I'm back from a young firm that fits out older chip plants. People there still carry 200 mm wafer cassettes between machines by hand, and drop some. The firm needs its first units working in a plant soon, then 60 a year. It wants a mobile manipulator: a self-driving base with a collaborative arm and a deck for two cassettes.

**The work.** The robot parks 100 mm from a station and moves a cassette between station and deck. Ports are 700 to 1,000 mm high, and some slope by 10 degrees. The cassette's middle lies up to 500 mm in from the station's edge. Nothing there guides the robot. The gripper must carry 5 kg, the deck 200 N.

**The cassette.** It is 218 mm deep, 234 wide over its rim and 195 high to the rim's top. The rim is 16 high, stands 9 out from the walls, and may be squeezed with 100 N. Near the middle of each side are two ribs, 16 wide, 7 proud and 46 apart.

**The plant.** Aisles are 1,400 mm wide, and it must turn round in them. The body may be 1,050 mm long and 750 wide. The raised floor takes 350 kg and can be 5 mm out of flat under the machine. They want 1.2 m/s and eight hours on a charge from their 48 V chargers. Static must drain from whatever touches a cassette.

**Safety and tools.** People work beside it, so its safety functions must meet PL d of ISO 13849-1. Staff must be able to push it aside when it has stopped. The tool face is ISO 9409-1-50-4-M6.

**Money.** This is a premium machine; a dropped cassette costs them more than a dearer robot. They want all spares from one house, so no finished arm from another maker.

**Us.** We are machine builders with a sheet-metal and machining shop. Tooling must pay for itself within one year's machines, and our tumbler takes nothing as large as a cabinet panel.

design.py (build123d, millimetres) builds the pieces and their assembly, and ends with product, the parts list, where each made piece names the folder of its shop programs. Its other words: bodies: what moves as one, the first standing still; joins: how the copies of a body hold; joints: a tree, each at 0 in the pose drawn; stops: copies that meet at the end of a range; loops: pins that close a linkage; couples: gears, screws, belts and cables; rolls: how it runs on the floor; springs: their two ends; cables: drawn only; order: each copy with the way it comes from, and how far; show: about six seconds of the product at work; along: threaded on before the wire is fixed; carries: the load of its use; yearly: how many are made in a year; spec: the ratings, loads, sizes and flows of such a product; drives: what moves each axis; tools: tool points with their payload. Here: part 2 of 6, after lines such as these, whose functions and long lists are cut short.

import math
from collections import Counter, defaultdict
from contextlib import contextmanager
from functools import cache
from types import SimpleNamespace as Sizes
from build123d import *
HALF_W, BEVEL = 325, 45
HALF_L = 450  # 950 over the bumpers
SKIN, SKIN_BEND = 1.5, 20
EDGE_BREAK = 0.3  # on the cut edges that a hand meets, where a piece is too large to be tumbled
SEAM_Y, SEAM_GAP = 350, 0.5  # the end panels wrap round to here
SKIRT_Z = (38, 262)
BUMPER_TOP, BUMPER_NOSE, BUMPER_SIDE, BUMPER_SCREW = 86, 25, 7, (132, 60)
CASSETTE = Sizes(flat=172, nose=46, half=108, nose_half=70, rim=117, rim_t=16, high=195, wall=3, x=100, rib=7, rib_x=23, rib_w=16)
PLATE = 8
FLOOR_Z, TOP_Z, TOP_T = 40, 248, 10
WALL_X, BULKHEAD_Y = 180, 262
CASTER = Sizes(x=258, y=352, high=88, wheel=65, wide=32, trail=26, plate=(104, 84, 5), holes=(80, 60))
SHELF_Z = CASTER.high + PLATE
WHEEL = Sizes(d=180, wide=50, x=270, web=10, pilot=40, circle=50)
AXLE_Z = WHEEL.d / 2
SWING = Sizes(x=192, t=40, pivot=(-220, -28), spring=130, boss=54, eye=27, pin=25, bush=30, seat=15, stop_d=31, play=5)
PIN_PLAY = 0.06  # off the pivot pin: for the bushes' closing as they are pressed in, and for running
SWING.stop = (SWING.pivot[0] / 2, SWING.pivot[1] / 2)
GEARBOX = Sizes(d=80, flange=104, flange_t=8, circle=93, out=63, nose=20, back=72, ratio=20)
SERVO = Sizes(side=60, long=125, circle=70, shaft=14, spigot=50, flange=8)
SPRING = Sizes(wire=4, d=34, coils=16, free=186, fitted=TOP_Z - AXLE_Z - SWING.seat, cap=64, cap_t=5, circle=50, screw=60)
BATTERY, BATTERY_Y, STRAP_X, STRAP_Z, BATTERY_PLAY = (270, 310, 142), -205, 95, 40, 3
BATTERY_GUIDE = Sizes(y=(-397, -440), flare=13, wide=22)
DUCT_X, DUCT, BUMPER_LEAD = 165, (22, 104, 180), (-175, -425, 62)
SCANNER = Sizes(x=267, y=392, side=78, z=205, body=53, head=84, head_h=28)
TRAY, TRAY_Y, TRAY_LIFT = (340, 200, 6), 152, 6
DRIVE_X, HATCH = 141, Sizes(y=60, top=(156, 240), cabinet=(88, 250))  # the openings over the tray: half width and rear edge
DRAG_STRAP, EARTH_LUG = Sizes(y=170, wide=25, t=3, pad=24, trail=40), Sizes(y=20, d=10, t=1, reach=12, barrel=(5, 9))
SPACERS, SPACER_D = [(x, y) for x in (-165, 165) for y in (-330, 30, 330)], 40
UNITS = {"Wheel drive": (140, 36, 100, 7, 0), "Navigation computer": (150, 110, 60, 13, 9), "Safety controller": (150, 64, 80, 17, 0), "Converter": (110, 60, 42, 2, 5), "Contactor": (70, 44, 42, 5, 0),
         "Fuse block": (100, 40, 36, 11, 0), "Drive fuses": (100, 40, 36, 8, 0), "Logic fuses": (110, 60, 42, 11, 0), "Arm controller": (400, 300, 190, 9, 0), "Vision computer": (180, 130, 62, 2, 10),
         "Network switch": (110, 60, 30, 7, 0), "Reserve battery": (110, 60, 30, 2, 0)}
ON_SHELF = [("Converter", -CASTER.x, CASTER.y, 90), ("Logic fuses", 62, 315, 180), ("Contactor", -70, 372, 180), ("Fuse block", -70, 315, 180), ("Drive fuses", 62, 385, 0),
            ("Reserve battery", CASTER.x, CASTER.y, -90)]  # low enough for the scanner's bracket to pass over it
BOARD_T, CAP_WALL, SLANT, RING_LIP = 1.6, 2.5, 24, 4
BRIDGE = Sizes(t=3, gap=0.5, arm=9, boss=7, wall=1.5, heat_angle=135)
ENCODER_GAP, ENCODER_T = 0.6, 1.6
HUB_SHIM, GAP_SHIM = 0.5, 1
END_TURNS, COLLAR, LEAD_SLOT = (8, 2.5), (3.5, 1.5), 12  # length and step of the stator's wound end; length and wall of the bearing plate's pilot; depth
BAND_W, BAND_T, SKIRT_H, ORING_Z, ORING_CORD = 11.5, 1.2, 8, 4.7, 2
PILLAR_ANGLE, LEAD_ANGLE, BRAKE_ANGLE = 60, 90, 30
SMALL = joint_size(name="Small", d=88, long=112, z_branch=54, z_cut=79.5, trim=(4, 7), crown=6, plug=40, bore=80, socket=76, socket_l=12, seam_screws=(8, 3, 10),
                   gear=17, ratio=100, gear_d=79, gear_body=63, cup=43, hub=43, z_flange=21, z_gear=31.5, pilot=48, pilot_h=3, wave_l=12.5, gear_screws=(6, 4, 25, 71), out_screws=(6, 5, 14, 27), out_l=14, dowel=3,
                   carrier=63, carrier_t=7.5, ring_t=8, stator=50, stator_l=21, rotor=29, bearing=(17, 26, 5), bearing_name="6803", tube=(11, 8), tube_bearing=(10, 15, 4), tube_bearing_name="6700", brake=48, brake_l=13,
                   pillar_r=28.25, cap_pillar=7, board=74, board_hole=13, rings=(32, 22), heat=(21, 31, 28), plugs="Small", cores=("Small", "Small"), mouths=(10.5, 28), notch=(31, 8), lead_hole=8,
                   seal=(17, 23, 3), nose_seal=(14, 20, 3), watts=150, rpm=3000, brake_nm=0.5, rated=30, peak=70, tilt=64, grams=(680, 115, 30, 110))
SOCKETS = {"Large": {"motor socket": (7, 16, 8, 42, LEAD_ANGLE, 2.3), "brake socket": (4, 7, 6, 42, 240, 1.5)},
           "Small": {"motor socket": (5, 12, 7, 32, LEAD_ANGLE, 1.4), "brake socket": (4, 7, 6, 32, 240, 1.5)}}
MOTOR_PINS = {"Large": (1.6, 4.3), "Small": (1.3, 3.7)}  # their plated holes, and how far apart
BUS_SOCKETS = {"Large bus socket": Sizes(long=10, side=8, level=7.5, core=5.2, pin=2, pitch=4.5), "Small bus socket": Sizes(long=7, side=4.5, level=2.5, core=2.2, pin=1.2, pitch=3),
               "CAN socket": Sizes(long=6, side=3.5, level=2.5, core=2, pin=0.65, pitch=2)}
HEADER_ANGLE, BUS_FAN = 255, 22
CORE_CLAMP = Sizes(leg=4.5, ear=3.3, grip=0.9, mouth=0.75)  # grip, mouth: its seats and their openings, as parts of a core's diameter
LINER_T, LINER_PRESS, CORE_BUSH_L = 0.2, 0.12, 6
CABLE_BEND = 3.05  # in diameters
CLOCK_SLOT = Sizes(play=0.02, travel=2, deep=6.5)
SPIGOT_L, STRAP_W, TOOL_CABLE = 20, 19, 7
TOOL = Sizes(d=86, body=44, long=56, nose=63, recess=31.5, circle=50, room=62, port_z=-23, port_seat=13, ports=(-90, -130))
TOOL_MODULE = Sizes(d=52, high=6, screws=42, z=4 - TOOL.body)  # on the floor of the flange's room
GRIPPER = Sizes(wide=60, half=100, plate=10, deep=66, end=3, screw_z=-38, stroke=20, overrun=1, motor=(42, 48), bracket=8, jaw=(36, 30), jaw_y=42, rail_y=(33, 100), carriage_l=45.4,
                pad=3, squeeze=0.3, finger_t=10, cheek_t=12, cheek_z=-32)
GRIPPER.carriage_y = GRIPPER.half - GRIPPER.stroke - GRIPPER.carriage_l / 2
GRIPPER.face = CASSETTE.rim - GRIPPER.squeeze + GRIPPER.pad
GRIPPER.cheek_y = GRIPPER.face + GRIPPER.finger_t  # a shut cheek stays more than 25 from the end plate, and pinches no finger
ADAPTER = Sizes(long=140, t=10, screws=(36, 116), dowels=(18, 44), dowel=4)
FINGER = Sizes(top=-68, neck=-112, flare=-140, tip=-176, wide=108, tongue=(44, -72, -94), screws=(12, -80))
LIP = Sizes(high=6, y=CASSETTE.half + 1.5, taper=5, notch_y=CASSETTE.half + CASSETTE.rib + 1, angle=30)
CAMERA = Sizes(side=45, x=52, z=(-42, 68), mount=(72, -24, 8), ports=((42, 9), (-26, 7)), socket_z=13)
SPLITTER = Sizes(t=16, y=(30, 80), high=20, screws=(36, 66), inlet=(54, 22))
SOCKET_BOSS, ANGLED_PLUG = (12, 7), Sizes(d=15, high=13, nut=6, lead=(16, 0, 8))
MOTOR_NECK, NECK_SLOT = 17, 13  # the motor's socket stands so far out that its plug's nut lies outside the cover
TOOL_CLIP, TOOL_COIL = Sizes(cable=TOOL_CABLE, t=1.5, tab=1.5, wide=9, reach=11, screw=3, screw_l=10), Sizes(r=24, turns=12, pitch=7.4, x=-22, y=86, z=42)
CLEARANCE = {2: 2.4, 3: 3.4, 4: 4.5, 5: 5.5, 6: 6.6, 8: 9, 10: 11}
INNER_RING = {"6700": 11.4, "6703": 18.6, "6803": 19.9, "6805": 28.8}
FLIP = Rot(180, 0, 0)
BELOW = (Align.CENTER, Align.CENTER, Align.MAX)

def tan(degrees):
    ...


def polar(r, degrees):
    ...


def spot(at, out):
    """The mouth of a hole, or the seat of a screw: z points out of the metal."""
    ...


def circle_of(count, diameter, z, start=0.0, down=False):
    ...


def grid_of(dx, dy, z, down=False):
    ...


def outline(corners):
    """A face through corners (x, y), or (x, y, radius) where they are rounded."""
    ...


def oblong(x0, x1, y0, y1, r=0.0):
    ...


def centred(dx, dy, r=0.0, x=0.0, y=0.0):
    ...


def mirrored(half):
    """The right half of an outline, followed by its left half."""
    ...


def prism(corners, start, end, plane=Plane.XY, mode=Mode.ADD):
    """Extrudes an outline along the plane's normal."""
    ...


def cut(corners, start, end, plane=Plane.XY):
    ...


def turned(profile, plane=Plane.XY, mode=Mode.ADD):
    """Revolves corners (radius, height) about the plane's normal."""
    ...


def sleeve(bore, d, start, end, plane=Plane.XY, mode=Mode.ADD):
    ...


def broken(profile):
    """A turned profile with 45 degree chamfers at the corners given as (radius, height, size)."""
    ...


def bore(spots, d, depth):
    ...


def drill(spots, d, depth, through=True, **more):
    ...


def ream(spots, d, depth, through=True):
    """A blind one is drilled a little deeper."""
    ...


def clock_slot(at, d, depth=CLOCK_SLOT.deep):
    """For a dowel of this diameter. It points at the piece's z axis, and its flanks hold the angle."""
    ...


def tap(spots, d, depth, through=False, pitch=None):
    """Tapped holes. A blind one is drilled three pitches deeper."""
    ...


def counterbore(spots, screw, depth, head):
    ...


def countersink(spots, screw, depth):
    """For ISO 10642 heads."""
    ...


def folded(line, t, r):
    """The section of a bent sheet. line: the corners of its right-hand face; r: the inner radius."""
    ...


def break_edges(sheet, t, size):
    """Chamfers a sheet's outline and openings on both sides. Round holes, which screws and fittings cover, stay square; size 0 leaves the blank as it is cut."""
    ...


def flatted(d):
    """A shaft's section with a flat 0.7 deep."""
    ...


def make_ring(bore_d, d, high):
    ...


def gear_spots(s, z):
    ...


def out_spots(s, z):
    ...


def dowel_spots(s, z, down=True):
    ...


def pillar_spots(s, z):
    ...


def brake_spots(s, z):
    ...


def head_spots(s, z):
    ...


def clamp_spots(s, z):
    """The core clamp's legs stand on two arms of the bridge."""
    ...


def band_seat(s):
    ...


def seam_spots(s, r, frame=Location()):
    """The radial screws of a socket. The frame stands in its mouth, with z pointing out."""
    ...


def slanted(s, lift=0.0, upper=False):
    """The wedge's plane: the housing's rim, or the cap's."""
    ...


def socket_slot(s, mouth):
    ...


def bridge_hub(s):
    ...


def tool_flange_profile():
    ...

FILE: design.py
def tool_spots(z):
    return circle_of(4, TOOL.circle, z, 45, down=True)


def tool_dowel(z, down):
    return circle_of(1, TOOL.circle, z, 90, down)


def port_spots(r):
    return [spot((*polar(r, a), TOOL.port_z), (*polar(1, a), 0)) for a in TOOL.ports]


def module_spots(z):
    return circle_of(2, TOOL_MODULE.screws, z)


def make_tool_flange():
    with BuildPart() as flange:
        turned(tool_flange_profile())
        socket_slot(SMALL, Plane.XY)
        countersink(seam_spots(SMALL, band_seat(SMALL) / 2), SMALL.seam_screws[1], 4.5)
        tap(tool_spots(-TOOL.long), 6, 10)
        ream(tool_dowel(-TOOL.long, True), 6, 8, through=False)
        tap(module_spots(TOOL_MODULE.z), 3, 5.5)
        bore(port_spots(TOOL.d / 2), TOOL.port_seat, 2)
        tap(port_spots(TOOL.d / 2 - 2), 8, 11, through=True, pitch=1)
    return flange.part


# ---------------------------------------------------------------- Arm: caps, rings and bands
def make_cap(s):
    z, top = s.z_cut - s.r, s.long
    with BuildPart() as cap:
        turned([(s.r - CAP_WALL, z), (s.r, z), (s.r, top, s.crown), (0, top), (0, top - CAP_WALL), (s.r - CAP_WALL, top - CAP_WALL, s.crown - CAP_WALL)], Plane(Rot(0, 0, 180)))
        split(bisect_by=slanted(s, upper=True), keep=Keep.TOP)
        with Locations(*pillar_spots(s, top - 1)):
            Cylinder(5, top - 1 - s.z_boss, align=BELOW)
        bore(pillar_spots(s, top), CLEARANCE[3], top - s.z_boss)
        bore(pillar_spots(s, top), 6.5, top - s.z_boss - 2.2)
        if s.plug:
            bore([Pos(0, 0, top)], s.plug + 0.6, 1)
            bore([Pos(0, 0, top)], s.plug - 14, CAP_WALL)
    return cap.part


def make_cap_ring(s):
    """The pale wedge between housing and cap, with a lip into each. The housing's seat for it is milled."""
    inner, lip = s.bore_r - 2, s.r - CAP_WALL - 0.3
    with BuildPart() as ring:
        for r0, r1, below, above in ((inner, s.r, slanted(s), slanted(s, upper=True)), (inner, s.ring_seat / 2 - 0.3, slanted(s, -RING_LIP), slanted(s, 1)), (inner, lip, slanted(s, -1, True), slanted(s, 2, True))):
            with BuildPart():
                sleeve(2 * r0, 2 * r1, 0, s.long + 20, Plane(Rot(0, 0, 180)))
                split(bisect_by=below, keep=Keep.TOP)
                split(bisect_by=above, keep=Keep.BOTTOM)
    return ring.part


def make_cap_plug(s):
    """Shuts the service hole over the board's connectors. Its soft collar snaps under the cap."""
    r = s.plug / 2 - 7
    with BuildPart() as plug:
        turned([(0, -1), (r - 1, -1), (r - 1, -4.4), (r - 0.1, -4.4), (r + 0.7, -3.1), (r + 0.7, -CAP_WALL), (r, -CAP_WALL), (r, -1), (s.plug / 2, -1), (s.plug / 2, 0.2), (s.plug / 2 - 2, 0.8), (0, 0.8)])
    return plug.part


def make_seam_band(s):
    # Free, it is 3 % under its seat; it is drawn stretched
    return make_ring(band_seat(s) - 0.2, band_seat(s) - 0.2 + 2 * BAND_T, BAND_W - 0.5)


def cable_offset(tube):
    return tube.d / 2 + TOOL_CABLE / 2 + 0.3


def make_strap(tube):
    """An orange cinch strap over a tube's seam and its screws, and round the tool cable on the -x side."""
    with BuildPart() as strap:
        for grow, mode in ((1.5, Mode.ADD), (0, Mode.SUBTRACT)):
            big, small, apart = tube.d / 2 + grow, TOOL_CABLE / 2 + 0.3 + grow, cable_offset(tube)
            lean = 180 - math.degrees(math.acos((big - small) / apart))
            (x0, y0), (x1, y1) = polar(big, lean), polar(small, lean)
            with BuildSketch():
                with BuildLine():
                    ThreePointArc((x0, -y0), (big, 0), (x0, y0))
                    Line((x0, y0), (x1 - apart, y1))
                    ThreePointArc((x1 - apart, y1), (-apart - small, 0), (x1 - apart, -y1))
                    Line((x1 - apart, -y1), (x0, -y0))
                make_face()
            extrude(amount=STRAP_W / 2, both=True, mode=mode)
    return strap.part


def make_buckle(tube):
    r, wide = tube.d / 2 + 1.5, tube.buckle
    with BuildPart() as buckle:
        sleeve(2 * r, 2 * r + 5, -STRAP_W / 2 - 1, STRAP_W / 2 + 1)
        prism(oblong(0, 2 * r, -wide / 2, wide / 2), -STRAP_W, STRAP_W, mode=Mode.INTERSECT)
    return buckle.part


# ---------------------------------------------------------------- Arm: bought drive parts
def output_hub(s, grow):
    r, z = s.hub / 2 + grow, s.out_l - 6
    return [(r, z - 4), (r + 4, z), (r, z + 4), *([(r, s.out_l + grow), (s.cup / 2 + grow, s.out_l + grow)] if s.hub > s.cup else [])]


def make_reducer_case(s):
    """Circular spline and the outer ring of the crossed roller bearing."""
    with BuildPart() as case:
        turned(broken([(s.hub / 2 + 0.05, 3), (s.gear_body / 2, 3, 0.5), (s.gear_body / 2, s.z_flange), (s.gear_d / 2, s.z_flange), (s.gear_d / 2, s.z_gear), (s.pilot / 2, s.z_gear), (s.pilot / 2, s.z_pilot, 0.4),
                       (s.cup / 2 + 0.05, s.z_pilot), *output_hub(s, 0.05)[::-1]]))
        bore(gear_spots(s, s.z_flange), CLEARANCE[s.gear_screws[1]], s.z_gear - s.z_flange)
    return case.part


def make_flexspline(s):
    """The flexible cup, with the output hub that is the inner ring of the crossed roller bearing. The hub's collar takes the seal for the motor shaft's nose."""
    r, hole, seal, top = s.cup / 2, s.tube[0] / 2 + 1, s.nose_seal[1] / 2, s.z_nose + s.nose_seal[2]
    with BuildPart() as cup:
        turned(broken([(hole, 0), (s.hub / 2, 0, 0.4), *output_hub(s, 0), (r, s.z_pilot - 1), (r - 1, s.z_pilot - 1), (r - 1, s.out_l), (hole, s.out_l)]))
        turned(broken([(seal - 1.5, s.out_l), (seal + 2.5, s.out_l), (seal + 2.5, top), (seal, top, 0.5), (seal, s.z_nose), (seal - 1.5, s.z_nose)]))
        bore(out_spots(s, 0), s.out_screws[1], s.out_l - 3)
        bore(dowel_spots(s, 0), s.dowel, 7)
    return cup.part


def make_wave_generator(s):
    z0, z1 = s.z_wave, s.z_wave + s.wave_l
    with BuildPart() as wave:
        turned([(0, z0), (s.shaft_end / 2 + 3, z0), (s.shaft_end / 2 + 3, z0 + 2), (s.cup / 2 - 1.05, z0 + 2), (s.cup / 2 - 1.05, z1 - 1), (s.shaft_end / 2 + 3, z1 - 1), (s.shaft_end / 2 + 3, z1), (0, z1)])
        extrude(flatted(s.shaft_end), s.long, mode=Mode.SUBTRACT)
    return wave.part


def make_stator(s):
    """Eighteen wound teeth in a laminated ring. The leads leave the wound end, inside the ring's diameter."""
    r, hole, end = s.stator / 2 - 0.02, s.rotor / 2 + 0.5, s.z_rear - END_TURNS[0]
    with BuildPart() as stator:
        turned(broken([(hole, s.z_stator), (r, s.z_stator, 0.5), (r, end), (r - END_TURNS[1], end), (r - END_TURNS[1], s.z_rear, 1), (hole, s.z_rear)]))
        with BuildSketch(Plane.XY.offset(s.z_stator)):
            with PolarLocations(s.rotor / 2 + (s.stator - s.rotor) / 8, 18):
                Rectangle((s.stator - s.rotor) / 2, 1.2)
        extrude(amount=s.stator_l, mode=Mode.SUBTRACT)
    return stator.part


def make_lead_bush(s):
    """Slit, so that it goes over the leads and then down their slot."""
    half = s.lead_hole / 2 - 0.05
    with BuildPart() as bush:
        prism(oblong(-half, half, 0, LEAD_SLOT - 0.2), 0, 5.5, Plane.YZ)
        cut(centred(s.lead_hole - 2, 3, 0.5, 0, LEAD_SLOT / 2), 0, 5.5, Plane.YZ)
        cut(oblong(-0.3, 0.3, LEAD_SLOT / 2, LEAD_SLOT), 0, 5.5, Plane.YZ)
    return bush.part


def make_rotor(s):
    with BuildPart() as rotor:
        turned(broken([(s.rotor_seat / 2 + 0.02, s.z_stator + 2, 0.3), (s.rotor / 2, s.z_stator + 2), (s.rotor / 2, s.z_rear - 2), (s.rotor_seat / 2 + 0.02, s.z_rear - 2)]))
    return rotor.part


def make_brake(s):
    """Coil body, armature and end plate of the spring-applied brake."""
    z, top, hole, disc = s.z_brake, s.z_brake + s.brake_l, s.shaft_end / 2 + 3.3, s.brake / 2 - 7
    with BuildPart() as brake:
        turned([(hole, z), (s.brake / 2, z), (s.brake / 2, top), (hole, top), (hole, top - 2), (disc, top - 2), (disc, top - 4.2), (hole, top - 4.2)])
        bore(brake_spots(s, top), CLEARANCE[3], s.brake_l)
    return brake.part


def make_brake_disc(s):
    """The hub, whose nose bears on the rear bearing's inner ring, and the disc that floats on the hub's teeth."""
    r, nose, top = s.shaft_end / 2 + 3, INNER_RING[s.bearing_name] / 2 - 0.3, s.z_hub_shim
    with BuildPart() as disc:
        turned([(0, s.z_brake), (nose, s.z_brake), (nose, s.z_brake + 0.5), (r, s.z_brake + 0.5), (r, top - 2), (s.brake / 2 - 7.5, top - 2), (s.brake / 2 - 7.5, top), (0, top)])
        extrude(flatted(s.shaft_end), s.long, mode=Mode.SUBTRACT)
    return disc.part


def make_motor_encoder_ring(s):
    r, inner, hub, low, top = s.rings[0] / 2, s.rings[1] / 2 + 1, s.shaft_end / 2 + 2.5, s.z_hub_shim + HUB_SHIM, s.z_head - ENCODER_GAP
    with BuildPart() as ring:
        turned([(0, low), (hub, low), (hub, s.z_rings), (r, s.z_rings), (r, top), (inner, top), (inner, s.z_clip), (0, s.z_clip)])
        extrude(flatted(s.shaft_end), s.long, mode=Mode.SUBTRACT)
    return ring.part


def make_output_encoder_ring(s):
    """z = 0 is its hub's end, on which the bearing's inner ring stops."""
    hole, hub, low = s.tube_bearing[0] / 2 - 0.01, INNER_RING[s.tube_bearing_name] / 2, -ENCODER_GAP - ENCODER_T
    with BuildPart() as ring:
        turned([(hole, low), (s.rings[1] / 2, low), (s.rings[1] / 2, -ENCODER_GAP), (hub, -ENCODER_GAP), (hub, 0), (hole, 0)])
    return ring.part


def make_hub_shim(s):
    return make_ring(s.shaft_end + 0.1, s.shaft_end + 5, HUB_SHIM)


def make_gap_shim(s):
    return make_ring(s.tube_bearing[0] + 0.05, s.tube[0], GAP_SHIM)


def make_encoder_head(s):
    """Reads both rings, each by a sensor of its own. It sits round the bridge's hub, on three threaded bosses; a header joins it to the driver board."""
    with BuildPart() as head:
        sleeve(bridge_hub(s) + 0.1, s.rings[0] + 8, 0, BOARD_T)
        with Locations(*head_spots(s, BOARD_T)):
            Cylinder(2.5, 6, align=BELOW)
        prism(centred(3, 9, 0, s.rings[0] / 2 - 1), BOARD_T, s.z_board - s.z_head, Plane(Rot(0, 0, HEADER_ANGLE)))
        bore(head_spots(s, BOARD_T), 3, 6)
    return head.part


def make_heat_pad(s):
    inner, outer, wide = s.heat
    with BuildPart() as pad:
        prism(oblong(inner, outer - 1, 1 - wide / 2, wide / 2 - 2), 0, BRIDGE.gap + 0.1)
    return pad.part


def bundle(size):
    """The bus's cores, plus, CAN and minus: each one's socket, and where it lies across a cable tube."""
    power = f"{size} bus socket"
    half = BUS_SOCKETS[power].core / 2 + 0.1
    apart = half + BUS_SOCKETS["CAN socket"].core / 2
    return [(power, 0, half), ("CAN socket", math.sqrt(apart**2 - half**2), 0), (power, 0, -half)]


def tube_sockets(s):
    """The three sockets that face the cable tube. Each frame stands on the board, in the plug's mouth, with x along the lead."""
    return [(name, Pos(x, y, BOARD_T) * Rot(0, 0, 180 + side * BUS_FAN) * Pos(x - s.mouths[0], 0)) for (name, x, y), side in zip(bundle(s.cores[0]), (1, 0, -1))]


def branch_sockets(s):
    """The three whose leads go down through the notch in the board's rim, and into the branch."""
    apart = (BUS_SOCKETS[f"{s.cores[1]} bus socket"].side + BUS_SOCKETS["CAN socket"].side) / 2 + 0.75
    return [(name, Pos(s.mouths[1], side * apart, BOARD_T)) for (name, _, _), side in zip(bundle(s.cores[1]), (1, 0, -1))]


def socket_pins(name):
    b = BUS_SOCKETS[name]
    return [Pos((side * b.pitch - b.long) / 2, 0) for side in (-1, 1)]


def make_driver_board(s):
    (hole, pitch), (r, angle) = MOTOR_PINS[s.plugs], SOCKETS[s.plugs]["motor socket"][3:5]
    with BuildPart() as board:
        sleeve(s.board_hole, s.board, 0, BOARD_T)
        cut(oblong(s.notch[0], s.board, -s.notch[1], s.notch[1], 1.5), 0, BOARD_T)
        bore(pillar_spots(s, BOARD_T), 3.2, BOARD_T)
        bore(clamp_spots(s, BOARD_T), CORE_CLAMP.leg + 0.5, BOARD_T)
        bore([Rot(0, 0, angle) * Pos(r, k * pitch, BOARD_T) for k in (-1, 0, 1)], hole, BOARD_T)
        for name, at in tube_sockets(s) + branch_sockets(s):
            bore([at * pin for pin in socket_pins(name)], BUS_SOCKETS[name].pin, BOARD_T)
    return board.part


def make_socket(size, kind):
    """With its plug, whose latch is the key."""
    deep, wide, high, r, angle, _ = SOCKETS[size][kind]
    with BuildPart() as socket:
        prism(centred(deep, wide, 0.8, r), -high, 0, Plane(Rot(0, 0, angle)))
        prism(centred(deep / 2, 1.6, 0, r, wide / 2), 1.5 - high, -1.5, Plane(Rot(0, 0, angle)))
    return socket.part


def make_bus_socket(name):
    """With its plug, which a finger presses in from above. The rib is the key."""
    b = BUS_SOCKETS[name]
    top = b.level + b.side / 2
    with BuildPart() as socket:
        prism(oblong(-b.long, 0, -b.side / 2, b.side / 2, 0.6), 0, top)
        prism(oblong(1 - b.long, -b.long / 2, -0.5, 0.5), top, top + 0.5)
    return socket.part


def make_core_clamp(s):
    """Grips each core of the bus between cable tube and plug. Its legs pass the board and are screwed to the bridge, which takes the twist. z = 0 is the board's top."""
    c, power, inner, outer = CORE_CLAMP, BUS_SOCKETS[f"{s.cores[0]} bus socket"], s.board_hole / 2, s.board_hole / 2 + 3.5
    top = power.level + power.core / 2 + 1.5
    with BuildPart() as clamp:
        revolve(Rot(0, 0, -PILLAR_ANGLE) * (Plane.XZ * outline(oblong(inner, outer, 0.2, top))), Axis.Z, 2 * PILLAR_ANGLE)
        for side in (-1, 1):
            prism([(inner, -2.5), (outer + 5, -2.5, 2.4), (outer + 5, 2.5, 2.4), (inner, 2.5)], 0.2, c.ear, Plane(Rot(0, 0, side * PILLAR_ANGLE)))
        with Locations(*clamp_spots(s, 0.2)):
            Cylinder(c.leg / 2, BOARD_T + BRIDGE.gap + 0.2, align=BELOW)
        bore(clamp_spots(s, c.ear), CLEARANCE[2], c.ear + BOARD_T + BRIDGE.gap)
        for (name, at), (_, x, _) in zip(tube_sockets(s), bundle(s.cores[0])):
            b, across = BUS_SOCKETS[name], Plane(at * Pos(0, 0, BUS_SOCKETS[name].level - BOARD_T) * Plane.YZ.location)
            bend, straight = CABLE_BEND * b.core, s.mouths[0] - x - CABLE_BEND * b.core
            sleeve(0, c.grip * b.core, -1, straight, across, Mode.SUBTRACT)
            revolve(Face(Wire.make_circle(c.grip * b.core / 2, across.offset(straight))), Axis(across.from_local_coords((0, -bend, straight)), across.x_dir), 45, mode=Mode.SUBTRACT)
            cut(mirrored([(c.mouth * b.core / 2, 0), (c.mouth * b.core / 2, top - b.level - 0.8), (b.core / 2, top - b.level)]), -1, 7, across)
    return clamp.part


def make_tube_liner(s):
    """Its flared end covers the cable tube's mouth."""
    with BuildPart() as liner:
        sleeve(s.tube[1] - 2 * LINER_T, s.tube[1] + LINER_PRESS, CORE_BUSH_L + 1 - s.socket_l, s.z_mouth)
        sleeve(s.tube[1] - 2 * LINER_T, s.tube_bearing[0] - 0.4, s.z_mouth, s.z_mouth + LINER_T)
    return liner.part


def make_core_bush(s):
    """Squeezed in the cable tube's output end, it grips the cores, so that their twist doesn't reach the next link's plugs. z = 0 is the flange's face."""
    with BuildPart() as bush:
        turned(broken([(0, -1.5), (s.tube[1] / 2 + 2, -1.5), (s.tube[1] / 2 + 2, 0), (s.tube[1] / 2 + 0.2, 0), (s.tube[1] / 2 + 0.2, CORE_BUSH_L, 0.6), (0, CORE_BUSH_L)]))
        for name, x, y in bundle(s.cores[0]):
            bore([Pos(x, y, CORE_BUSH_L)], BUS_SOCKETS[name].core, CORE_BUSH_L + 1.5)
        (_, _, half), (_, x, _), _ = bundle(s.cores[0])
        for slit in (oblong(-s.tube[1], x, -0.15, 0.15), oblong(-0.15, 0.15, -half, half)):
            cut(slit, -1.5, CORE_BUSH_L)
    return bush.part


FOOT_PLUG_ENDS = (-12, 48)


def make_foot_plug():
    inner, outer = FOOT_PLUG_ENDS
    with BuildPart() as plug:
        turned([(0, inner), (10, inner), (10, 0), (12.5, 0), (12.5, 4), (11, 4), (11, 22), (12.5, 22), (12.5, 34), (10.5, 36), (10.5, outer - 6), (7, outer), (0, outer)])
    return plug.part


def make_tool_module():
    m = TOOL_MODULE
    with BuildPart() as module:
        turned(broken([(0, m.z), (m.d / 2, m.z, 0.5), (m.d / 2, m.z + m.high, 0.5), (0, m.z + m.high)]))
        bore(module_spots(m.z + m.high), CLEARANCE[3], m.high)
    return module.part


def make_tool_port():
    with BuildPart() as port:
        turned([(0, -10), (4, -10), (4, 0), (6, 0), (6, 2.5), (4, 2.5), (4, 1), (0, 1)])
    return port.part


# ---------------------------------------------------------------- Gripper: z = 0 is its joint with the adapter; the jaw on +y is drawn, the other is turned
G = GRIPPER
ALONG_Y = Plane((0, 0, 0), (-1, 0, 0), (0, 1, 0))
SCREW_AXIS = ALONG_Y.shift_origin((0, 0, G.screw_z))
CARRIAGE_Z = -G.plate - 13
HALF_TURNS = (Location(), Rot(0, 0, 180))


def rail_spots(z):
    return [spot((0, sum(G.rail_y) / 2 + 25 * k, z), (0, 0, 1)) for k in (-1, 0, 1)]


def carriage_spots(z):
    return [Pos(0, G.carriage_y) * at for at in grid_of(20, 20, z, down=True)]


def bracket_spots(z):
    return [spot((x, (G.motor[1] + G.bracket) / 2, z), (0, 0, 1)) for x in (-10, 10)]


def stepper_spots(y):
    """NEMA 17: four M3, 31 apart."""
    return [SCREW_AXIS.location * at for at in grid_of(31, 31, y)]


def nut_spots(y):
    return [SCREW_AXIS.location * at for at in grid_of(0, 16, y, down=True)]


def cover_spots(x):
    return [turn * spot((x, y, -G.plate / 2), (1, 0, 0)) for turn in HALF_TURNS for y in (15 - G.half, G.half - 15)]


def mount_spots(x):
    return [spot((x, y, -G.plate / 2), (1, 0, 0)) for y in (7 - CAMERA.mount[0] / 2, CAMERA.mount[0] / 2 - 7)]


def camera_spots(x):
    return [spot((x, y, -15), (-1, 0, 0)) for y in (-12, 12)]


def finger_spots(y):
    return [spot((x, y, FINGER.screws[1]), (0, -1, 0)) for x in (-FINGER.screws[0], FINGER.screws[0])]


def cheek_spot(y):
    return [spot((0, y, G.cheek_z), (0, 1, 0))]


def end_spots(y):
    return [spot((x, y, -G.plate / 2), (0, 1, 0)) for x in (-20, 20)]


def splitter_spots(x):
    return [spot((-x, y, -G.plate / 2), (-1, 0, 0)) for y in SPLITTER.screws]


def clip_spot(x):
    """The tool cable's clip; x points to the cable."""
    return [Plane((x, SPLITTER.inlet[0] + TOOL_CLIP.reach, -G.plate / 2), (0, -1, 0), (1, 0, 0)).location]


def adapter_spots(z):
    return grid_of(*ADAPTER.screws, z)


def adapter_dowels(z, down=False):
    return [turn * spot((*ADAPTER.dowels, z), (0, 0, -1 if down else 1)) for turn in HALF_TURNS]


GRIPPER_PLATE, ADAPTER_OUTLINE = centred(G.wide - 2 * SKIN, 2 * G.half), centred(G.wide - 2 * SKIN, ADAPTER.long, 6)


def make_tool_adapter():
    """Stays on the flange, ISO 9409-1-50-4-M6. The gripper hangs under it by four screws that lie clear of the wrist, and comes off whole."""
    with BuildPart() as adapter:
        prism(ADAPTER_OUTLINE, 0, ADAPTER.t)
        turned(broken([(0, 0), (TOOL.recess / 2 - 0.02, 0), (TOOL.recess / 2 - 0.02, ADAPTER.t + 4, 0.5), (0, ADAPTER.t + 4)]))
        counterbore(tool_spots(0), 6, ADAPTER.t, 6.2)
        ream(tool_dowel(0, True), 6, ADAPTER.t)
        hole, slot = adapter_dowels(0, down=True)
        ream([hole], ADAPTER.dowel, CLOCK_SLOT.deep, through=False)
        clock_slot(slot, ADAPTER.dowel)
        counterbore(adapter_spots(ADAPTER.t), 5, ADAPTER.t, 5.2)
    return adapter.part


def make_gripper_plate():
    with BuildPart() as plate:
        prism(GRIPPER_PLATE, -G.plate, 0)
        tap(adapter_spots(0), 5, G.plate, through=True)
        ream(adapter_dowels(0), ADAPTER.dowel, 6, through=False)
        countersink([turn * at for turn in HALF_TURNS for at in rail_spots(0)], 3, G.plate)
        countersink(bracket_spots(0), 4, G.plate)
        tap(cover_spots(G.wide / 2 - SKIN) + splitter_spots(G.wide / 2 - SKIN) + clip_spot(G.wide / 2 - SKIN) + [turn * at for turn in HALF_TURNS for at in end_spots(G.half)], 3, 9)
        tap(mount_spots(G.wide / 2 - SKIN), 4, 9)
    return plate.part


def make_end_plate():
    """Shuts the body round a jaw, and stops its carriage at the rail's end."""
    with BuildPart() as end:
        prism(mirrored([(G.wide / 2, -G.deep, 3.5), (G.wide / 2, 0, 1)]), G.half, G.half + G.end, ALONG_Y)
        cut(centred(G.jaw[0] + 2, G.jaw[1] + 2, 1, 0, CARRIAGE_Z - G.jaw[1] / 2), G.half, G.half + G.end, ALONG_Y)
        countersink(end_spots(G.half + G.end), 3, G.end)
    return end.part


def make_linear_rail():
    """MGN12, tapped from its back."""
    with BuildPart() as rail:
        prism(mirrored([(6, -G.plate), (6, -G.plate - 4), (5, -G.plate - 5), (6, -G.plate - 6), (6, -G.plate - 8)]), *G.rail_y, Plane((0, 0, 0), (-1, 0, 0), (0, 1, 0)))
        bore(rail_spots(-G.plate), 3, 5.5)
    return rail.part


def make_carriage():
    """The long block, MGN12H: it bears 36 N m, and a finger at full force, 124 below the lead screw, puts 25 on it."""
    z = -G.plate
    with BuildPart() as carriage:
        prism(mirrored([(6.05, z - 8.05), (6.05, z - 6), (5.05, z - 5), (6.05, z - 4), (6.05, z - 3), (13.5, z - 3), (13.5, CARRIAGE_Z)]), G.carriage_y - G.carriage_l / 2, G.carriage_y + G.carriage_l / 2, ALONG_Y)
        bore(carriage_spots(CARRIAGE_Z), 3, 3.5)
    return carriage.part


MOTOR_BRACKET = [(-24, -G.plate), (-24, G.screw_z - 22, 3), (24, G.screw_z - 22, 3), (24, -G.plate)]


def make_motor_bracket():
    y = G.motor[1] / 2
    with BuildPart() as bracket:
        prism(MOTOR_BRACKET, y, y + G.bracket, ALONG_Y)
        drill([SCREW_AXIS.location * Pos(0, 0, y + G.bracket)], 22.5, G.bracket)
        countersink(stepper_spots(y + G.bracket), 3, G.bracket)
        tap(bracket_spots(-G.plate), 4, 8)
    return bracket.part


MOTOR_SOCKET = Plane((-G.motor[0] / 2 - MOTOR_NECK, 0, G.screw_z), (0, 0, 1), (-1, 0, 0)).location
CAMERA_SOCKET = Plane((CAMERA.x + CAMERA.side + SOCKET_BOSS[1], 0, CAMERA.socket_z), (0, 1, 0), (1, 0, 0)).location


def make_stepper():
    side, y = G.motor[0] / 2, G.motor[1] / 2
    with BuildPart() as motor:
        prism(mirrored([(side - 3, -side), (side, 3 - side), (side, side - 3), (side - 3, side)]), -y, y, SCREW_AXIS)
        sleeve(0, 22, y, y + 2, SCREW_AXIS)
        sleeve(0, SOCKET_BOSS[0], -MOTOR_NECK, 0, Plane(MOTOR_SOCKET))
        sleeve(0, 8.06, -y, y + 2, SCREW_AXIS, Mode.SUBTRACT)
        sleeve(0, 26, 6 - y, y - 6, SCREW_AXIS, Mode.SUBTRACT)
        bore(stepper_spots(y), 3, 5.5)
    return motor.part


def make_lead_screw():
    """The stepper's rotor, with a right-hand thread Tr8x2 at one end and a left-hand one at the other."""
    with BuildPart() as screw:
        sleeve(0, 8, -G.jaw_y - G.stroke - 14, G.jaw_y + G.stroke + 14, SCREW_AXIS)
        sleeve(0, 25.4, 6.1 - G.motor[1] / 2, G.motor[1] / 2 - 6.1, SCREW_AXIS)
    return screw.part


def make_lead_nut():
    with BuildPart() as nut:
        turned([(4.03, G.jaw_y - 3.5), (11, G.jaw_y - 3.5), (11, G.jaw_y), (5.1, G.jaw_y), (5.1, G.jaw_y + 10), (4.03, G.jaw_y + 10)], SCREW_AXIS)
        bore(nut_spots(G.jaw_y - 3.5), CLEARANCE[3], 3.5)
    return nut.part


JAW_OUTLINE = oblong(-G.jaw[0] / 2, G.jaw[0] / 2, G.jaw_y, G.cheek_y + 2)


def make_jaw():
    bottom, end = CARRIAGE_Z - G.jaw[1], G.cheek_y + 2
    with BuildPart() as jaw:
        prism(JAW_OUTLINE, bottom, CARRIAGE_Z)
        drill([spot((0, G.jaw_y, G.screw_z), (0, -1, 0))], 10.3, G.stroke + 18, through=False)
        tap(nut_spots(G.jaw_y), 3, 8)
        drill(carriage_spots(bottom), CLEARANCE[3], G.jaw[1])
        drill(carriage_spots(bottom), 6, 3, through=False, flat=True)
        tap(cheek_spot(end), 6, 17)
    return jaw.part


CHEEK = mirrored([(FINGER.tongue[0] / 2, FINGER.tongue[2], 6), (FINGER.tongue[0] / 2, FINGER.tongue[1] - 6, 7), (G.wide / 2, FINGER.tongue[1] + 2, 7), (G.wide / 2, ADAPTER.t - 1, 3)])
CHEEK_GROOVE = (CARRIAGE_Z - G.jaw[1] - 0.1, CARRIAGE_Z + 0.1, 2)


def make_cheek():
    """Carries a finger. Its groove takes the jaw's end."""
    outer = G.cheek_y + G.cheek_t
    with BuildPart() as cheek:
        prism(CHEEK, G.cheek_y, outer, ALONG_Y)
        cut(oblong(-G.wide, G.wide, *CHEEK_GROOVE[:2]), G.cheek_y, G.cheek_y + CHEEK_GROOVE[2], ALONG_Y)
        countersink(cheek_spot(outer), 6, G.cheek_t - CHEEK_GROOVE[2])
        tap(finger_spots(G.cheek_y), 4, G.cheek_t, through=True)
    return cheek.part


FINGER_OUTLINE = mirrored([(FINGER.wide / 2, FINGER.tip, 5), (FINGER.wide / 2, FINGER.flare, 8), (G.wide / 2, FINGER.neck, 12), (G.wide / 2, FINGER.top, 3)])


def make_finger():
    """Its lip goes under the cassette's rim, and finds it from 3 too high. Two flared notches take the cassette's ribs: they draw it to the middle, and keep it from sliding."""
    lip, root, flare = FINGER.tip + LIP.high, CASSETTE.rib_w / 2, (LIP.notch_y - LIP.y) * tan(LIP.angle)
    with BuildPart() as finger:
        prism(FINGER_OUTLINE, LIP.y, G.cheek_y, ALONG_Y)
        cut([(LIP.y, lip - LIP.taper * tan(LIP.angle)), (LIP.y + LIP.taper, lip), (G.face, lip), (G.face, 0), (LIP.y, 0)], -FINGER.wide, FINGER.wide, Plane.YZ)
        for x in (-CASSETTE.rib_x, CASSETTE.rib_x):
            cut([(x - root - flare, LIP.y), (x + root + flare, LIP.y), (x + root, LIP.notch_y), (x - root, LIP.notch_y)], FINGER.tip, lip)
        counterbore(finger_spots(G.face), 4, G.finger_t, 4.2)
    return finger.part


def make_finger_pad():
    with BuildPart() as pad:
        prism(centred(FINGER.wide - 12, CASSETTE.rim_t - 2, 2), 0, G.pad)
    return pad.part


GRIPPER_COVER = [(-G.wide / 2, 0), (-G.wide / 2, -G.deep), (G.wide / 2, -G.deep), (G.wide / 2, 0)]


def make_gripper_cover():
    """Slides up from below; its open slot passes the motor's socket."""
    with BuildPart() as cover:
        prism(folded(GRIPPER_COVER, SKIN, 2), -G.half, G.half, ALONG_Y)
        bore(cover_spots(G.wide / 2) + splitter_spots(G.wide / 2) + clip_spot(G.wide / 2), CLEARANCE[3], SKIN)
        bore(mount_spots(G.wide / 2), CLEARANCE[4], SKIN)
        with BuildSketch(Plane.YZ.offset(-G.wide / 2)):
            SlotCenterToCenter(-2 * G.screw_z, NECK_SLOT, rotation=90)
        extrude(amount=SKIN, mode=Mode.SUBTRACT)
    return cover.part


SPLITTER_X = -G.wide / 2 - SPLITTER.t / 2


def make_splitter():
    """The tool cable plugs in below; one lead goes on to the motor, and one to the camera."""
    y, plug = SPLITTER.inlet
    with BuildPart() as splitter:
        prism(oblong(*SPLITTER.y, -SPLITTER.high, 0, 3), -G.wide / 2 - SPLITTER.t, -G.wide / 2, Plane.YZ)
        turned(broken([(0, 0), (7, 0), (7, plug, 2), (0, plug)]), Plane((SPLITTER_X, y, -SPLITTER.high), z_dir=(0, 0, -1)))
        bore(splitter_spots(G.wide / 2 + SPLITTER.t), CLEARANCE[3], SPLITTER.t)
    return splitter.part


def make_angled_plug():
    """z = 0 is the socket's end, and the lead leaves along x."""
    p, boss = ANGLED_PLUG, SOCKET_BOSS[0] / 2
    with BuildPart() as plug:
        turned(broken([(boss, -p.nut), (p.d / 2, -p.nut), (p.d / 2, p.high, 2), (0, p.high), (0, 0), (boss, 0)]))
        sleeve(0, 8, 0, p.lead[0], Plane.YZ.shift_origin((0, 0, p.lead[2])))
    return plug.part


def make_grommet(hole, bore_d, wall):
    r = hole / 2
    with BuildPart() as grommet:
        turned([(bore_d / 2, -wall - 1.5, 1), (r + 1, -wall - 1.5), (r + 1, -wall), (r, -wall), (r, 0), (r + 1.5, 0), (r + 1.5, 1.5, 1), (bore_d / 2, 1.5, 1)])
    return grommet.part


CAMERA_MOUNT = centred(CAMERA.mount[0], CAMERA.mount[2] - CAMERA.mount[1], 3, y=sum(CAMERA.mount[1:]) / 2)


def make_camera_mount():
    with BuildPart() as mount:
        prism(CAMERA_MOUNT, G.wide / 2, CAMERA.x, Plane.YZ)
        counterbore(mount_spots(CAMERA.x), 4, CAMERA.x - G.wide / 2, 11)
        counterbore(camera_spots(G.wide / 2), 4, CAMERA.x - G.wide / 2, 11)
    return mount.part


def make_camera():
    middle = CAMERA.x + CAMERA.side / 2
    with BuildPart() as camera:
        prism(centred(CAMERA.side, CAMERA.side, 6, middle), *CAMERA.z)
        fillet(camera.edges().group_by(Axis.Z)[-1], 5)
        turned([(0, 0), (17, 0), (17, -8), (14, -8), (14, -5), (0, -5)], Plane((middle, 0, CAMERA.z[0])))
        bore(camera_spots(CAMERA.x), 4, 7)
        sleeve(0, SOCKET_BOSS[0], -SOCKET_BOSS[1], 0, Plane(CAMERA_SOCKET))
        for z, d in CAMERA.ports:
            bore([spot((middle, -CAMERA.side / 2, z), (0, -1, 0))], d, 1.5)
    return camera.part


def cassette_plan(half, inset=0.0):
    c = CASSETTE
    return [(-c.flat / 2 - inset, inset - half), (c.flat / 2, inset - half), (c.flat / 2 + c.nose - inset, inset - c.nose_half), (c.flat / 2 + c.nose - inset, c.nose_half - inset),
            (c.flat / 2, half - inset), (-c.flat / 2 - inset, half - inset)]

def make_cassette():
    """A 200 mm wafer cassette, standing. It is open toward -x."""
    c = CASSETTE
    with BuildPart() as cassette:
        prism(cassette_plan(c.half), 0, c.high)
        prism(cassette_plan(c.rim), c.high - c.rim_t, c.high)
        for x, wide in ((13 - c.flat / 2, 26), (-c.rib_x, c.rib_w), (c.rib_x, c.rib_w)):
            prism(centred(wide, 2 * (c.half + c.rib), 0, x), 8, c.high - c.rim_t)
        cut(cassette_plan(c.half, c.wall), c.wall, c.high - 8)
        cut(cassette_plan(c.half, 2 * c.wall)[1:5] + [(6 - c.flat / 2, c.half - 6), (6 - c.flat / 2, 6 - c.half)], c.high - 5, c.high)
        prism(centred(16, 2 * c.half - 12, 0, -22), c.high - 5, c.high + 4)
        cut(centred(20, 2 * c.nose_half - 50, 0, c.flat / 2 + c.nose), 20, c.high - 30)
        for side in (-1, 1):
            cut(centred(18, 8, 0, 66, side * c.rim), c.high - 11, c.high - 2)
    return cassette.part


# ---------------------------------------------------------------- Plans shared by base and cabinet
FROM_FRONT = Plane((0, 0, 0), (1, 0, 0), (0, -1, 0))  # x across, y up
ACROSS = Plane.YZ  # x along the base, y up
SIDES = (-1, 1)


def plan(inset=0.0, y0=-HALF_L, y1=HALF_L):
    """The bevelled outline, anticlockwise from the front."""
    w, short, r = HALF_W - inset, inset * tan(22.5), SKIN_BEND + SKIN - inset
    return mirrored([(HALF_W - BEVEL - short, y0 + inset, r), (w, y0 + BEVEL + short, r), (w, y1 - BEVEL - short, r), (HALF_W - BEVEL - short, y1 - inset, r)])


def end_line(front=-HALF_L, back=-SEAM_Y - SEAM_GAP / 2):
    """The outer face of a panel that wraps round an end."""
    return [(-HALF_W, back), (-HALF_W, front + BEVEL), (BEVEL - HALF_W, front), (HALF_W - BEVEL, front), (HALF_W, front + BEVEL), (HALF_W, back)]


def front_spots(places, y=-HALF_L):
    return [spot((x, y, z), (0, -1, 0)) for x, z in places]


def side_spots(places, x=HALF_W, sides=SIDES):
    return [spot((side * x, y, z), (side, 0, 0)) for side in sides for y, z in places]


def top_spots(places, z, down=False):
    return [spot((x, y, z), (0, 0, -1 if down else 1)) for x, y in places]


SHELF_LINE, TOP_LINE = CASTER.high + PLATE / 2, TOP_Z + TOP_T / 2
END_SKIRT_SCREWS = [(-SEAM_Y - 16, z) for z in (SHELF_LINE, TOP_LINE)]
NOSE_SCREWS = [(side * BUMPER_SCREW[0], SHELF_LINE) for side in SIDES]
BUMPER_SCREWS = [(side * BUMPER_SCREW[0], BUMPER_SCREW[1]) for side in SIDES]
SIDE_SKIRT_SCREWS = [(side * (SEAM_Y - 16), SHELF_LINE) for side in SIDES] + [(y, TOP_LINE) for y in (50 - SEAM_Y, 0, SEAM_Y - 50)]
POST_ROWS = (325, 575)
END_PANEL_SCREWS = [(-SEAM_Y - 9, z) for z in POST_ROWS]
SIDE_PANEL_SCREWS = [(side * (SEAM_Y - 9), z) for side in SIDES for z in POST_ROWS]


# ---------------------------------------------------------------- Chassis, MIG welded
def unit_spots(name, z=2):
    return grid_of(UNITS[name][0] + 12, 0, z)


def unit_place(x, y, turn, z):
    return Pos(x, y, z) * Rot(0, 0, turn)


def unit_feet(units, z):
    return [unit_place(*where, z) * at for name, *where in units for at in unit_spots(name, 0)]


STRAP_FEET = BATTERY[1] / 2 + 17
TRAY_FEET = [(x, TRAY_Y + y) for x in (10 - TRAY[0] / 2, TRAY[0] / 2 - 10) for y in (10 - TRAY[1] / 2, TRAY[1] / 2 - 10)]
STRAP_SCREWS = [(side * STRAP_X, BATTERY_Y - STRAP_FEET) for side in SIDES]
BULKHEAD_SCREWS, WALL_SCREWS = (-290, -146, 146, 290), (-225, -75, 75, 225)
TOP_SCREWS = [at for side in SIDES for x, y in zip(BULKHEAD_SCREWS, WALL_SCREWS) for at in ((x, side * (BULKHEAD_Y + PLATE / 2)), (side * (WALL_X + PLATE / 2), y))]


def make_floor_plate(edge=EDGE_BREAK):
    y, well, front = BULKHEAD_Y + PLATE + 6, WALL_X + PLATE + 3, SWING.pivot[0] - SWING.eye - 7
    with BuildPart() as floor:
        prism(mirrored([(HALF_W - 5, -y, 4), (HALF_W - 5, front, 4), (well, front, 4), (well, -50, 2), (150, -50, 8), (150, 50, 8), (well, 50, 2), (well, 110, 8), (HALF_W - 5, 110, 4), (HALF_W - 5, y, 4)]), FLOOR_Z - PLATE, FLOOR_Z)
        tap(top_spots(TRAY_FEET, FLOOR_Z), 4, PLATE, through=True)
        tap(top_spots([(0, DRAG_STRAP.y), (0, EARTH_LUG.y)], FLOOR_Z), 5, PLATE, through=True)
        break_edges(floor, PLATE, edge)
    return floor.part


def make_side_wall():
    """Drawn at x = 0; the arch clears the gearbox."""
    arch = GEARBOX.d / 2 + 16
    with BuildPart() as wall:
        prism([(-BULKHEAD_Y, FLOOR_Z), (-arch, FLOOR_Z), (-arch, AXLE_Z + arch, 40), (arch, AXLE_Z + arch, 40), (arch, FLOOR_Z), (BULKHEAD_Y, FLOOR_Z), (BULKHEAD_Y, TOP_Z), (-BULKHEAD_Y, TOP_Z)], 0, PLATE, ACROSS)
        cut(oblong(100, 220, 100, 200, 20), 0, PLATE, ACROSS)
        ream(side_spots([(y, AXLE_Z + z) for y, z in (SWING.pivot, SWING.stop)], PLATE, [1]), 20, PLATE)
        tap(top_spots([(PLATE / 2, y) for y in WALL_SCREWS], TOP_Z), 5, 8)
    return wall.part


SCANNER_SCREWS = [(-SCANNER.x + dx, SCANNER.z - 50) for dx in (-22, 22)]


def make_bulkhead():
    """The battery slides in through the front one's notch, whose corners are relieved; the rear one's opens the way to the electronics."""
    notch = BATTERY[0] / 2 + BATTERY_PLAY
    with BuildPart() as bulkhead:
        prism(oblong(10 - HALF_W, HALF_W - 10, FLOOR_Z, TOP_Z), BULKHEAD_Y, BULKHEAD_Y + PLATE, FROM_FRONT)
        cut(mirrored([(notch - 12, SHELF_Z), (notch - 8, SHELF_Z - 5, 2), (notch, SHELF_Z - 5, 3), (notch, TOP_Z + 10)]), BULKHEAD_Y, BULKHEAD_Y + PLATE, FROM_FRONT)
        for side in SIDES:
            cut(centred(*DUCT[:2], 8, side * DUCT_X, DUCT[2]), BULKHEAD_Y, BULKHEAD_Y + PLATE, FROM_FRONT)
        tap(front_spots(SCANNER_SCREWS, -BULKHEAD_Y - PLATE), 6, PLATE, through=True)
        tap(top_spots([(x, -BULKHEAD_Y - PLATE / 2) for x in BULKHEAD_SCREWS], TOP_Z), 5, 8)
    return bulkhead.part


def make_duct_liner():
    """Guards the cables against the edge of a bulkhead's slot."""
    slot = lambda grow: centred(DUCT[0] + 2 * grow, DUCT[1] + 2 * grow, 8 + grow, 0, DUCT[2])
    with BuildPart() as liner:
        prism(slot(0), BULKHEAD_Y, BULKHEAD_Y + PLATE, FROM_FRONT)
        for y in (BULKHEAD_Y - 1, BULKHEAD_Y + PLATE):
            prism(slot(2.5), y, y + 1, FROM_FRONT)
        cut(slot(-1), BULKHEAD_Y - 1, BULKHEAD_Y + PLATE + 1, FROM_FRONT)
    return liner.part


def caster_spots(z, down=False):
    return grid_of(*CASTER.holes, z, down)


def make_shelf():
    """Over the casters at the front; the rear one is turned. Both have the holes for the power units and the battery's straps."""
    with BuildPart() as shelf:
        prism(mirrored([*plan(SKIN)[:2], (HALF_W - SKIN, -BULKHEAD_Y - PLATE)]), CASTER.high, SHELF_Z)
        bore(top_spots([BUMPER_LEAD[:2]], SHELF_Z), 12, PLATE)
        tap([Pos(side * CASTER.x, -CASTER.y) * at for side in SIDES for at in caster_spots(SHELF_Z)], 8, PLATE, through=True)
        tap(top_spots(STRAP_SCREWS, SHELF_Z), 6, PLATE, through=True)
        tap([Rot(0, 0, 180) * at for at in unit_feet(ON_SHELF, SHELF_Z)], 4, PLATE, through=True)
        tap(side_spots([END_SKIRT_SCREWS[0], SIDE_SKIRT_SCREWS[0]], HALF_W - SKIN) + front_spots(NOSE_SCREWS, SKIN - HALF_L), 4, 9)
    return shelf.part


def make_gusset():
    y = -BULKHEAD_Y - PLATE
    with BuildPart() as gusset:
        prism([(y, SHELF_Z + 10), (y, TOP_Z - 30), (y - 15, TOP_Z - 30), (y - 125, SHELF_Z + 15), (y - 125, SHELF_Z), (y - 10, SHELF_Z)], -PLATE / 2, PLATE / 2, ACROSS)
    return gusset.part


def make_battery_runner():
    """Level with the front shelf. Its post stops the battery, and hooks over it."""
    y, z = BATTERY_Y + BATTERY[1] / 2, SHELF_Z + BATTERY[2] + 1
    with BuildPart() as runner:
        prism([(-BULKHEAD_Y, FLOOR_Z), (y + 14, FLOOR_Z), (y + 14, z + 7, 4), (y - 18, z + 7), (y - 18, z + 3), (y - 12, z), (y, z), (y, SHELF_Z), (-BULKHEAD_Y, SHELF_Z)], -PLATE / 2, PLATE / 2, ACROSS)
    return runner.part


def make_battery_guide():
    """Lies on the front shelf, ahead of a gusset, and leads the battery in between the two."""
    g, x = BATTERY_GUIDE, BATTERY[0] / 2 + BATTERY_PLAY
    with BuildPart() as guide:
        prism([(x, g.y[0]), (x, g.y[0] - 5, 10), (x + g.flare, g.y[1], 2), (x + g.wide, g.y[1], 2), (x + g.wide, g.y[0], 2)], -PLATE / 2, PLATE / 2)
    return guide.part


def make_bumper_lug():
    with BuildPart() as lug:
        prism([(-15, SKIRT_Z[0] + 4, 4), (15, SKIRT_Z[0] + 4, 4), (15, CASTER.high), (-15, CASTER.high)], HALF_L - SKIN - PLATE, HALF_L - SKIN, FROM_FRONT)
        tap(front_spots([(0, BUMPER_SCREW[1])], SKIN - HALF_L), 6, PLATE, through=True)
    return lug.part


SPRING_PLACES = [(side * (SWING.x + SWING.t / 2), SWING.spring) for side in SIDES]
SPRING_CAPS = [Pos(*at, TOP_Z + TOP_T) * turn for at, turn in zip(SPRING_PLACES, HALF_TURNS[::-1])]


def spring_cap_spots(z):
    return circle_of(3, SPRING.circle, z)


def make_top_plate():
    """Two corners are cut away for the scanners."""
    a, b, c, d, e, f, g, h = plan(SKIN)
    x, y, z = SCANNER.x - 62, SEAM_Y - 10, TOP_Z + TOP_T
    corner = [(HALF_W - SKIN, y - 20), (x, y - 20, 15), (x, HALF_L - SKIN)]
    with BuildPart() as top:
        prism([a, b, *corner, e, f, *((-px, -py, *r) for px, py, *r in corner)], TOP_Z, z)
        cut(oblong(-HATCH.top[0], HATCH.top[0], HATCH.y, HATCH.top[1], 12), TOP_Z, z)
        cut(oblong(-120, 120, -230, -50, 20), TOP_Z, z)
        countersink(top_spots(TOP_SCREWS, z), 5, TOP_T)
        tap(top_spots(SPACERS, z), 10, TOP_T, through=True)
        bore(top_spots(SPRING_PLACES, z), SPRING.d + 2, TOP_T)
        tap([at * hole for at in SPRING_CAPS for hole in spring_cap_spots(0)], 6, TOP_T, through=True)
        tap(top_edge_spots(HALF_W - SKIN), 4, 9)
    return top.part


def top_edge_spots(x):
    """The skirt's screws along the top plate; there are none where a scanner stands."""
    return [turn * at for turn in HALF_TURNS for at in side_spots([(y, TOP_LINE) for y in (-SEAM_Y - 16, 50 - SEAM_Y, 0, SEAM_Y - 50)], x, [1])]


# ---------------------------------------------------------------- Running gear
# The frame stands in the axle, at the swing arm's middle; z points outward and x to the rear
ARM_OUT = SWING.t / 2
OUTPUT_Z = WHEEL.x - SWING.x - ARM_OUT - WHEEL.web
MOTOR_Z = ARM_OUT - GEARBOX.back


def gearbox_spots(z):
    return circle_of(6, GEARBOX.circle, z, 30)


def wheel_spots(z):
    return circle_of(6, WHEEL.circle, z)


def servo_spots(z):
    return circle_of(4, SERVO.circle, z, 45, down=True)


def swing_edge(side):
    """The swing arm's upper or lower edge, from the front."""
    slope, nose, eye = SWING.pivot[1] / SWING.pivot[0], SWING.pivot[0] - SWING.eye, side * SWING.eye
    return [(nose, slope * nose + eye, SWING.eye - 1), (-70, slope * -70 + eye, 20), (-26, side * SWING.boss, 40), (26, side * SWING.boss, 40), (70, eye, 20), (SWING.spring + 26, eye, 10)]


SWING_OUTLINE = swing_edge(-1) + swing_edge(1)[::-1]


def make_swing_arm():
    """One piece for both sides: the gearbox's screws are tapped in both faces."""
    with BuildPart() as arm:
        prism(SWING_OUTLINE, -ARM_OUT, ARM_OUT)
        chamfer(arm.edges().filter_by(Plane.XY), EDGE_BREAK)
        bore([Pos(0, 0, ARM_OUT)], GEARBOX.d, SWING.t)
        bore([Pos(*SWING.pivot, ARM_OUT)], SWING.bush, SWING.t)
        bore([Pos(*SWING.stop, ARM_OUT)], SWING.stop_d + 2 * SWING.play, SWING.t)
        tap([face * at for face in (Location(), FLIP) for at in gearbox_spots(ARM_OUT)], 5, 14)
        drill([spot((SWING.spring, SWING.eye, 0), (0, 1, 0))], SPRING.d + 2, SWING.eye - SWING.seat, through=False, flat=True)
    return arm.part


def pivot_pin_profile():
    wall, r = -ARM_OUT - (SWING.x - WALL_X - PLATE), (SWING.pin - PIN_PLAY) / 2
    return broken([(0, wall - PLATE + 0.5), (9.99, wall - PLATE + 0.5, 0.6), (9.99, wall), (19, wall, 0.4), (19, -ARM_OUT - 1.6, 0.4), (r, -ARM_OUT - 1.6), (r, ARM_OUT + 1.6, 0.6), (0, ARM_OUT + 1.6)])


PIN_ENDS = [spot((0, 0, pivot_pin_profile()[0][1]), (0, 0, -1)), spot((0, 0, ARM_OUT + 1.6), (0, 0, 1))]


def make_pivot_pin():
    """Each swing arm turns on one, and stops on a second, which wears a soft sleeve."""
    with BuildPart() as pin:
        turned(pivot_pin_profile())
        tap(PIN_ENDS, 8, 16)
    return pin.part


def make_pivot_bush():
    with BuildPart() as bush:
        turned([(SWING.pin / 2, -16), (SWING.bush / 2 + 0.025, -16), (SWING.bush / 2 + 0.025, 0), (18, 0), (18, 1.5), (SWING.pin / 2, 1.5)])
    return bush.part


END_WASHER = broken([(CLEARANCE[8] / 2, 0), (18, 0, 0.4), (18, 4, 0.4), (CLEARANCE[8] / 2, 4)])


def make_end_washer():
    with BuildPart() as washer:
        turned(END_WASHER)
    return washer.part


SPRING_CAP = broken([(0, -TOP_T - 70), (11.5, -TOP_T - 70, 2), (11.5, -TOP_T), (SPRING.d / 2 + 0.7, -TOP_T, 0.5), (SPRING.d / 2 + 0.7, 0), (SPRING.cap / 2, 0), (SPRING.cap / 2, SPRING.cap_t, 0.5), (0, SPRING.cap_t)])


def make_spring_cap():
    """Guides the spring. Its screws are threaded to the head and reach 55 below it: turned in turn, they press the spring by its 43, and let it go slack with the plate's whole thread still engaged."""
    with BuildPart() as cap:
        turned(SPRING_CAP)
        drill(spring_cap_spots(SPRING.cap_t), CLEARANCE[6], SPRING.cap_t)
    return cap.part


def make_gearbox():
    g, z = GEARBOX, ARM_OUT
    with BuildPart() as case:
        turned([(10, MOTOR_Z), (g.d / 2 - 0.02, MOTOR_Z), (g.d / 2 - 0.02, z), (g.flange / 2, z), (g.flange / 2, z + g.flange_t), (g.d / 2, z + g.flange_t), (g.d / 2, OUTPUT_Z - 3), (g.out / 2 + 0.05, OUTPUT_Z - 3),
                (g.out / 2 + 0.05, z + 4), (g.out / 2 + 3.05, z + 4), (g.out / 2 + 3.05, -12.1), (12.05, -12.1), (12.05, MOTOR_Z + 4), (10, MOTOR_Z + 4)])
        sleeve(0, SERVO.spigot, MOTOR_Z, MOTOR_Z + 3.5, mode=Mode.SUBTRACT)
        bore(gearbox_spots(z + g.flange_t), CLEARANCE[5], g.flange_t)
        bore(servo_spots(MOTOR_Z), 5, 12)
    return case.part


def make_planet_carrier():
    g = GEARBOX
    with BuildPart() as carrier:
        turned([(7.05, -12), (g.out / 2 + 3, -12), (g.out / 2 + 3, ARM_OUT + 3.9), (g.out / 2, ARM_OUT + 3.9), (g.out / 2, OUTPUT_Z), (WHEEL.pilot / 2 - 0.02, OUTPUT_Z), (WHEEL.pilot / 2 - 0.02, OUTPUT_Z + 4), (0, OUTPUT_Z + 4), (0, 4.1), (7.05, 4.1)])
        bore(wheel_spots(OUTPUT_Z), 6, 13)
    return carrier.part


def make_sun_gear():
    with BuildPart() as sun:
        turned([(SERVO.shaft / 2, MOTOR_Z + 4.1), (12, MOTOR_Z + 4.1), (12, -12.2), (7, -12.2), (7, 4), (0, 4), (0, MOTOR_Z + 31), (SERVO.shaft / 2, MOTOR_Z + 31)])
        prism(oblong(SERVO.shaft / 2 - 0.7, 9, -5, 5), MOTOR_Z + 4.1, MOTOR_Z + 31)
    return sun.part
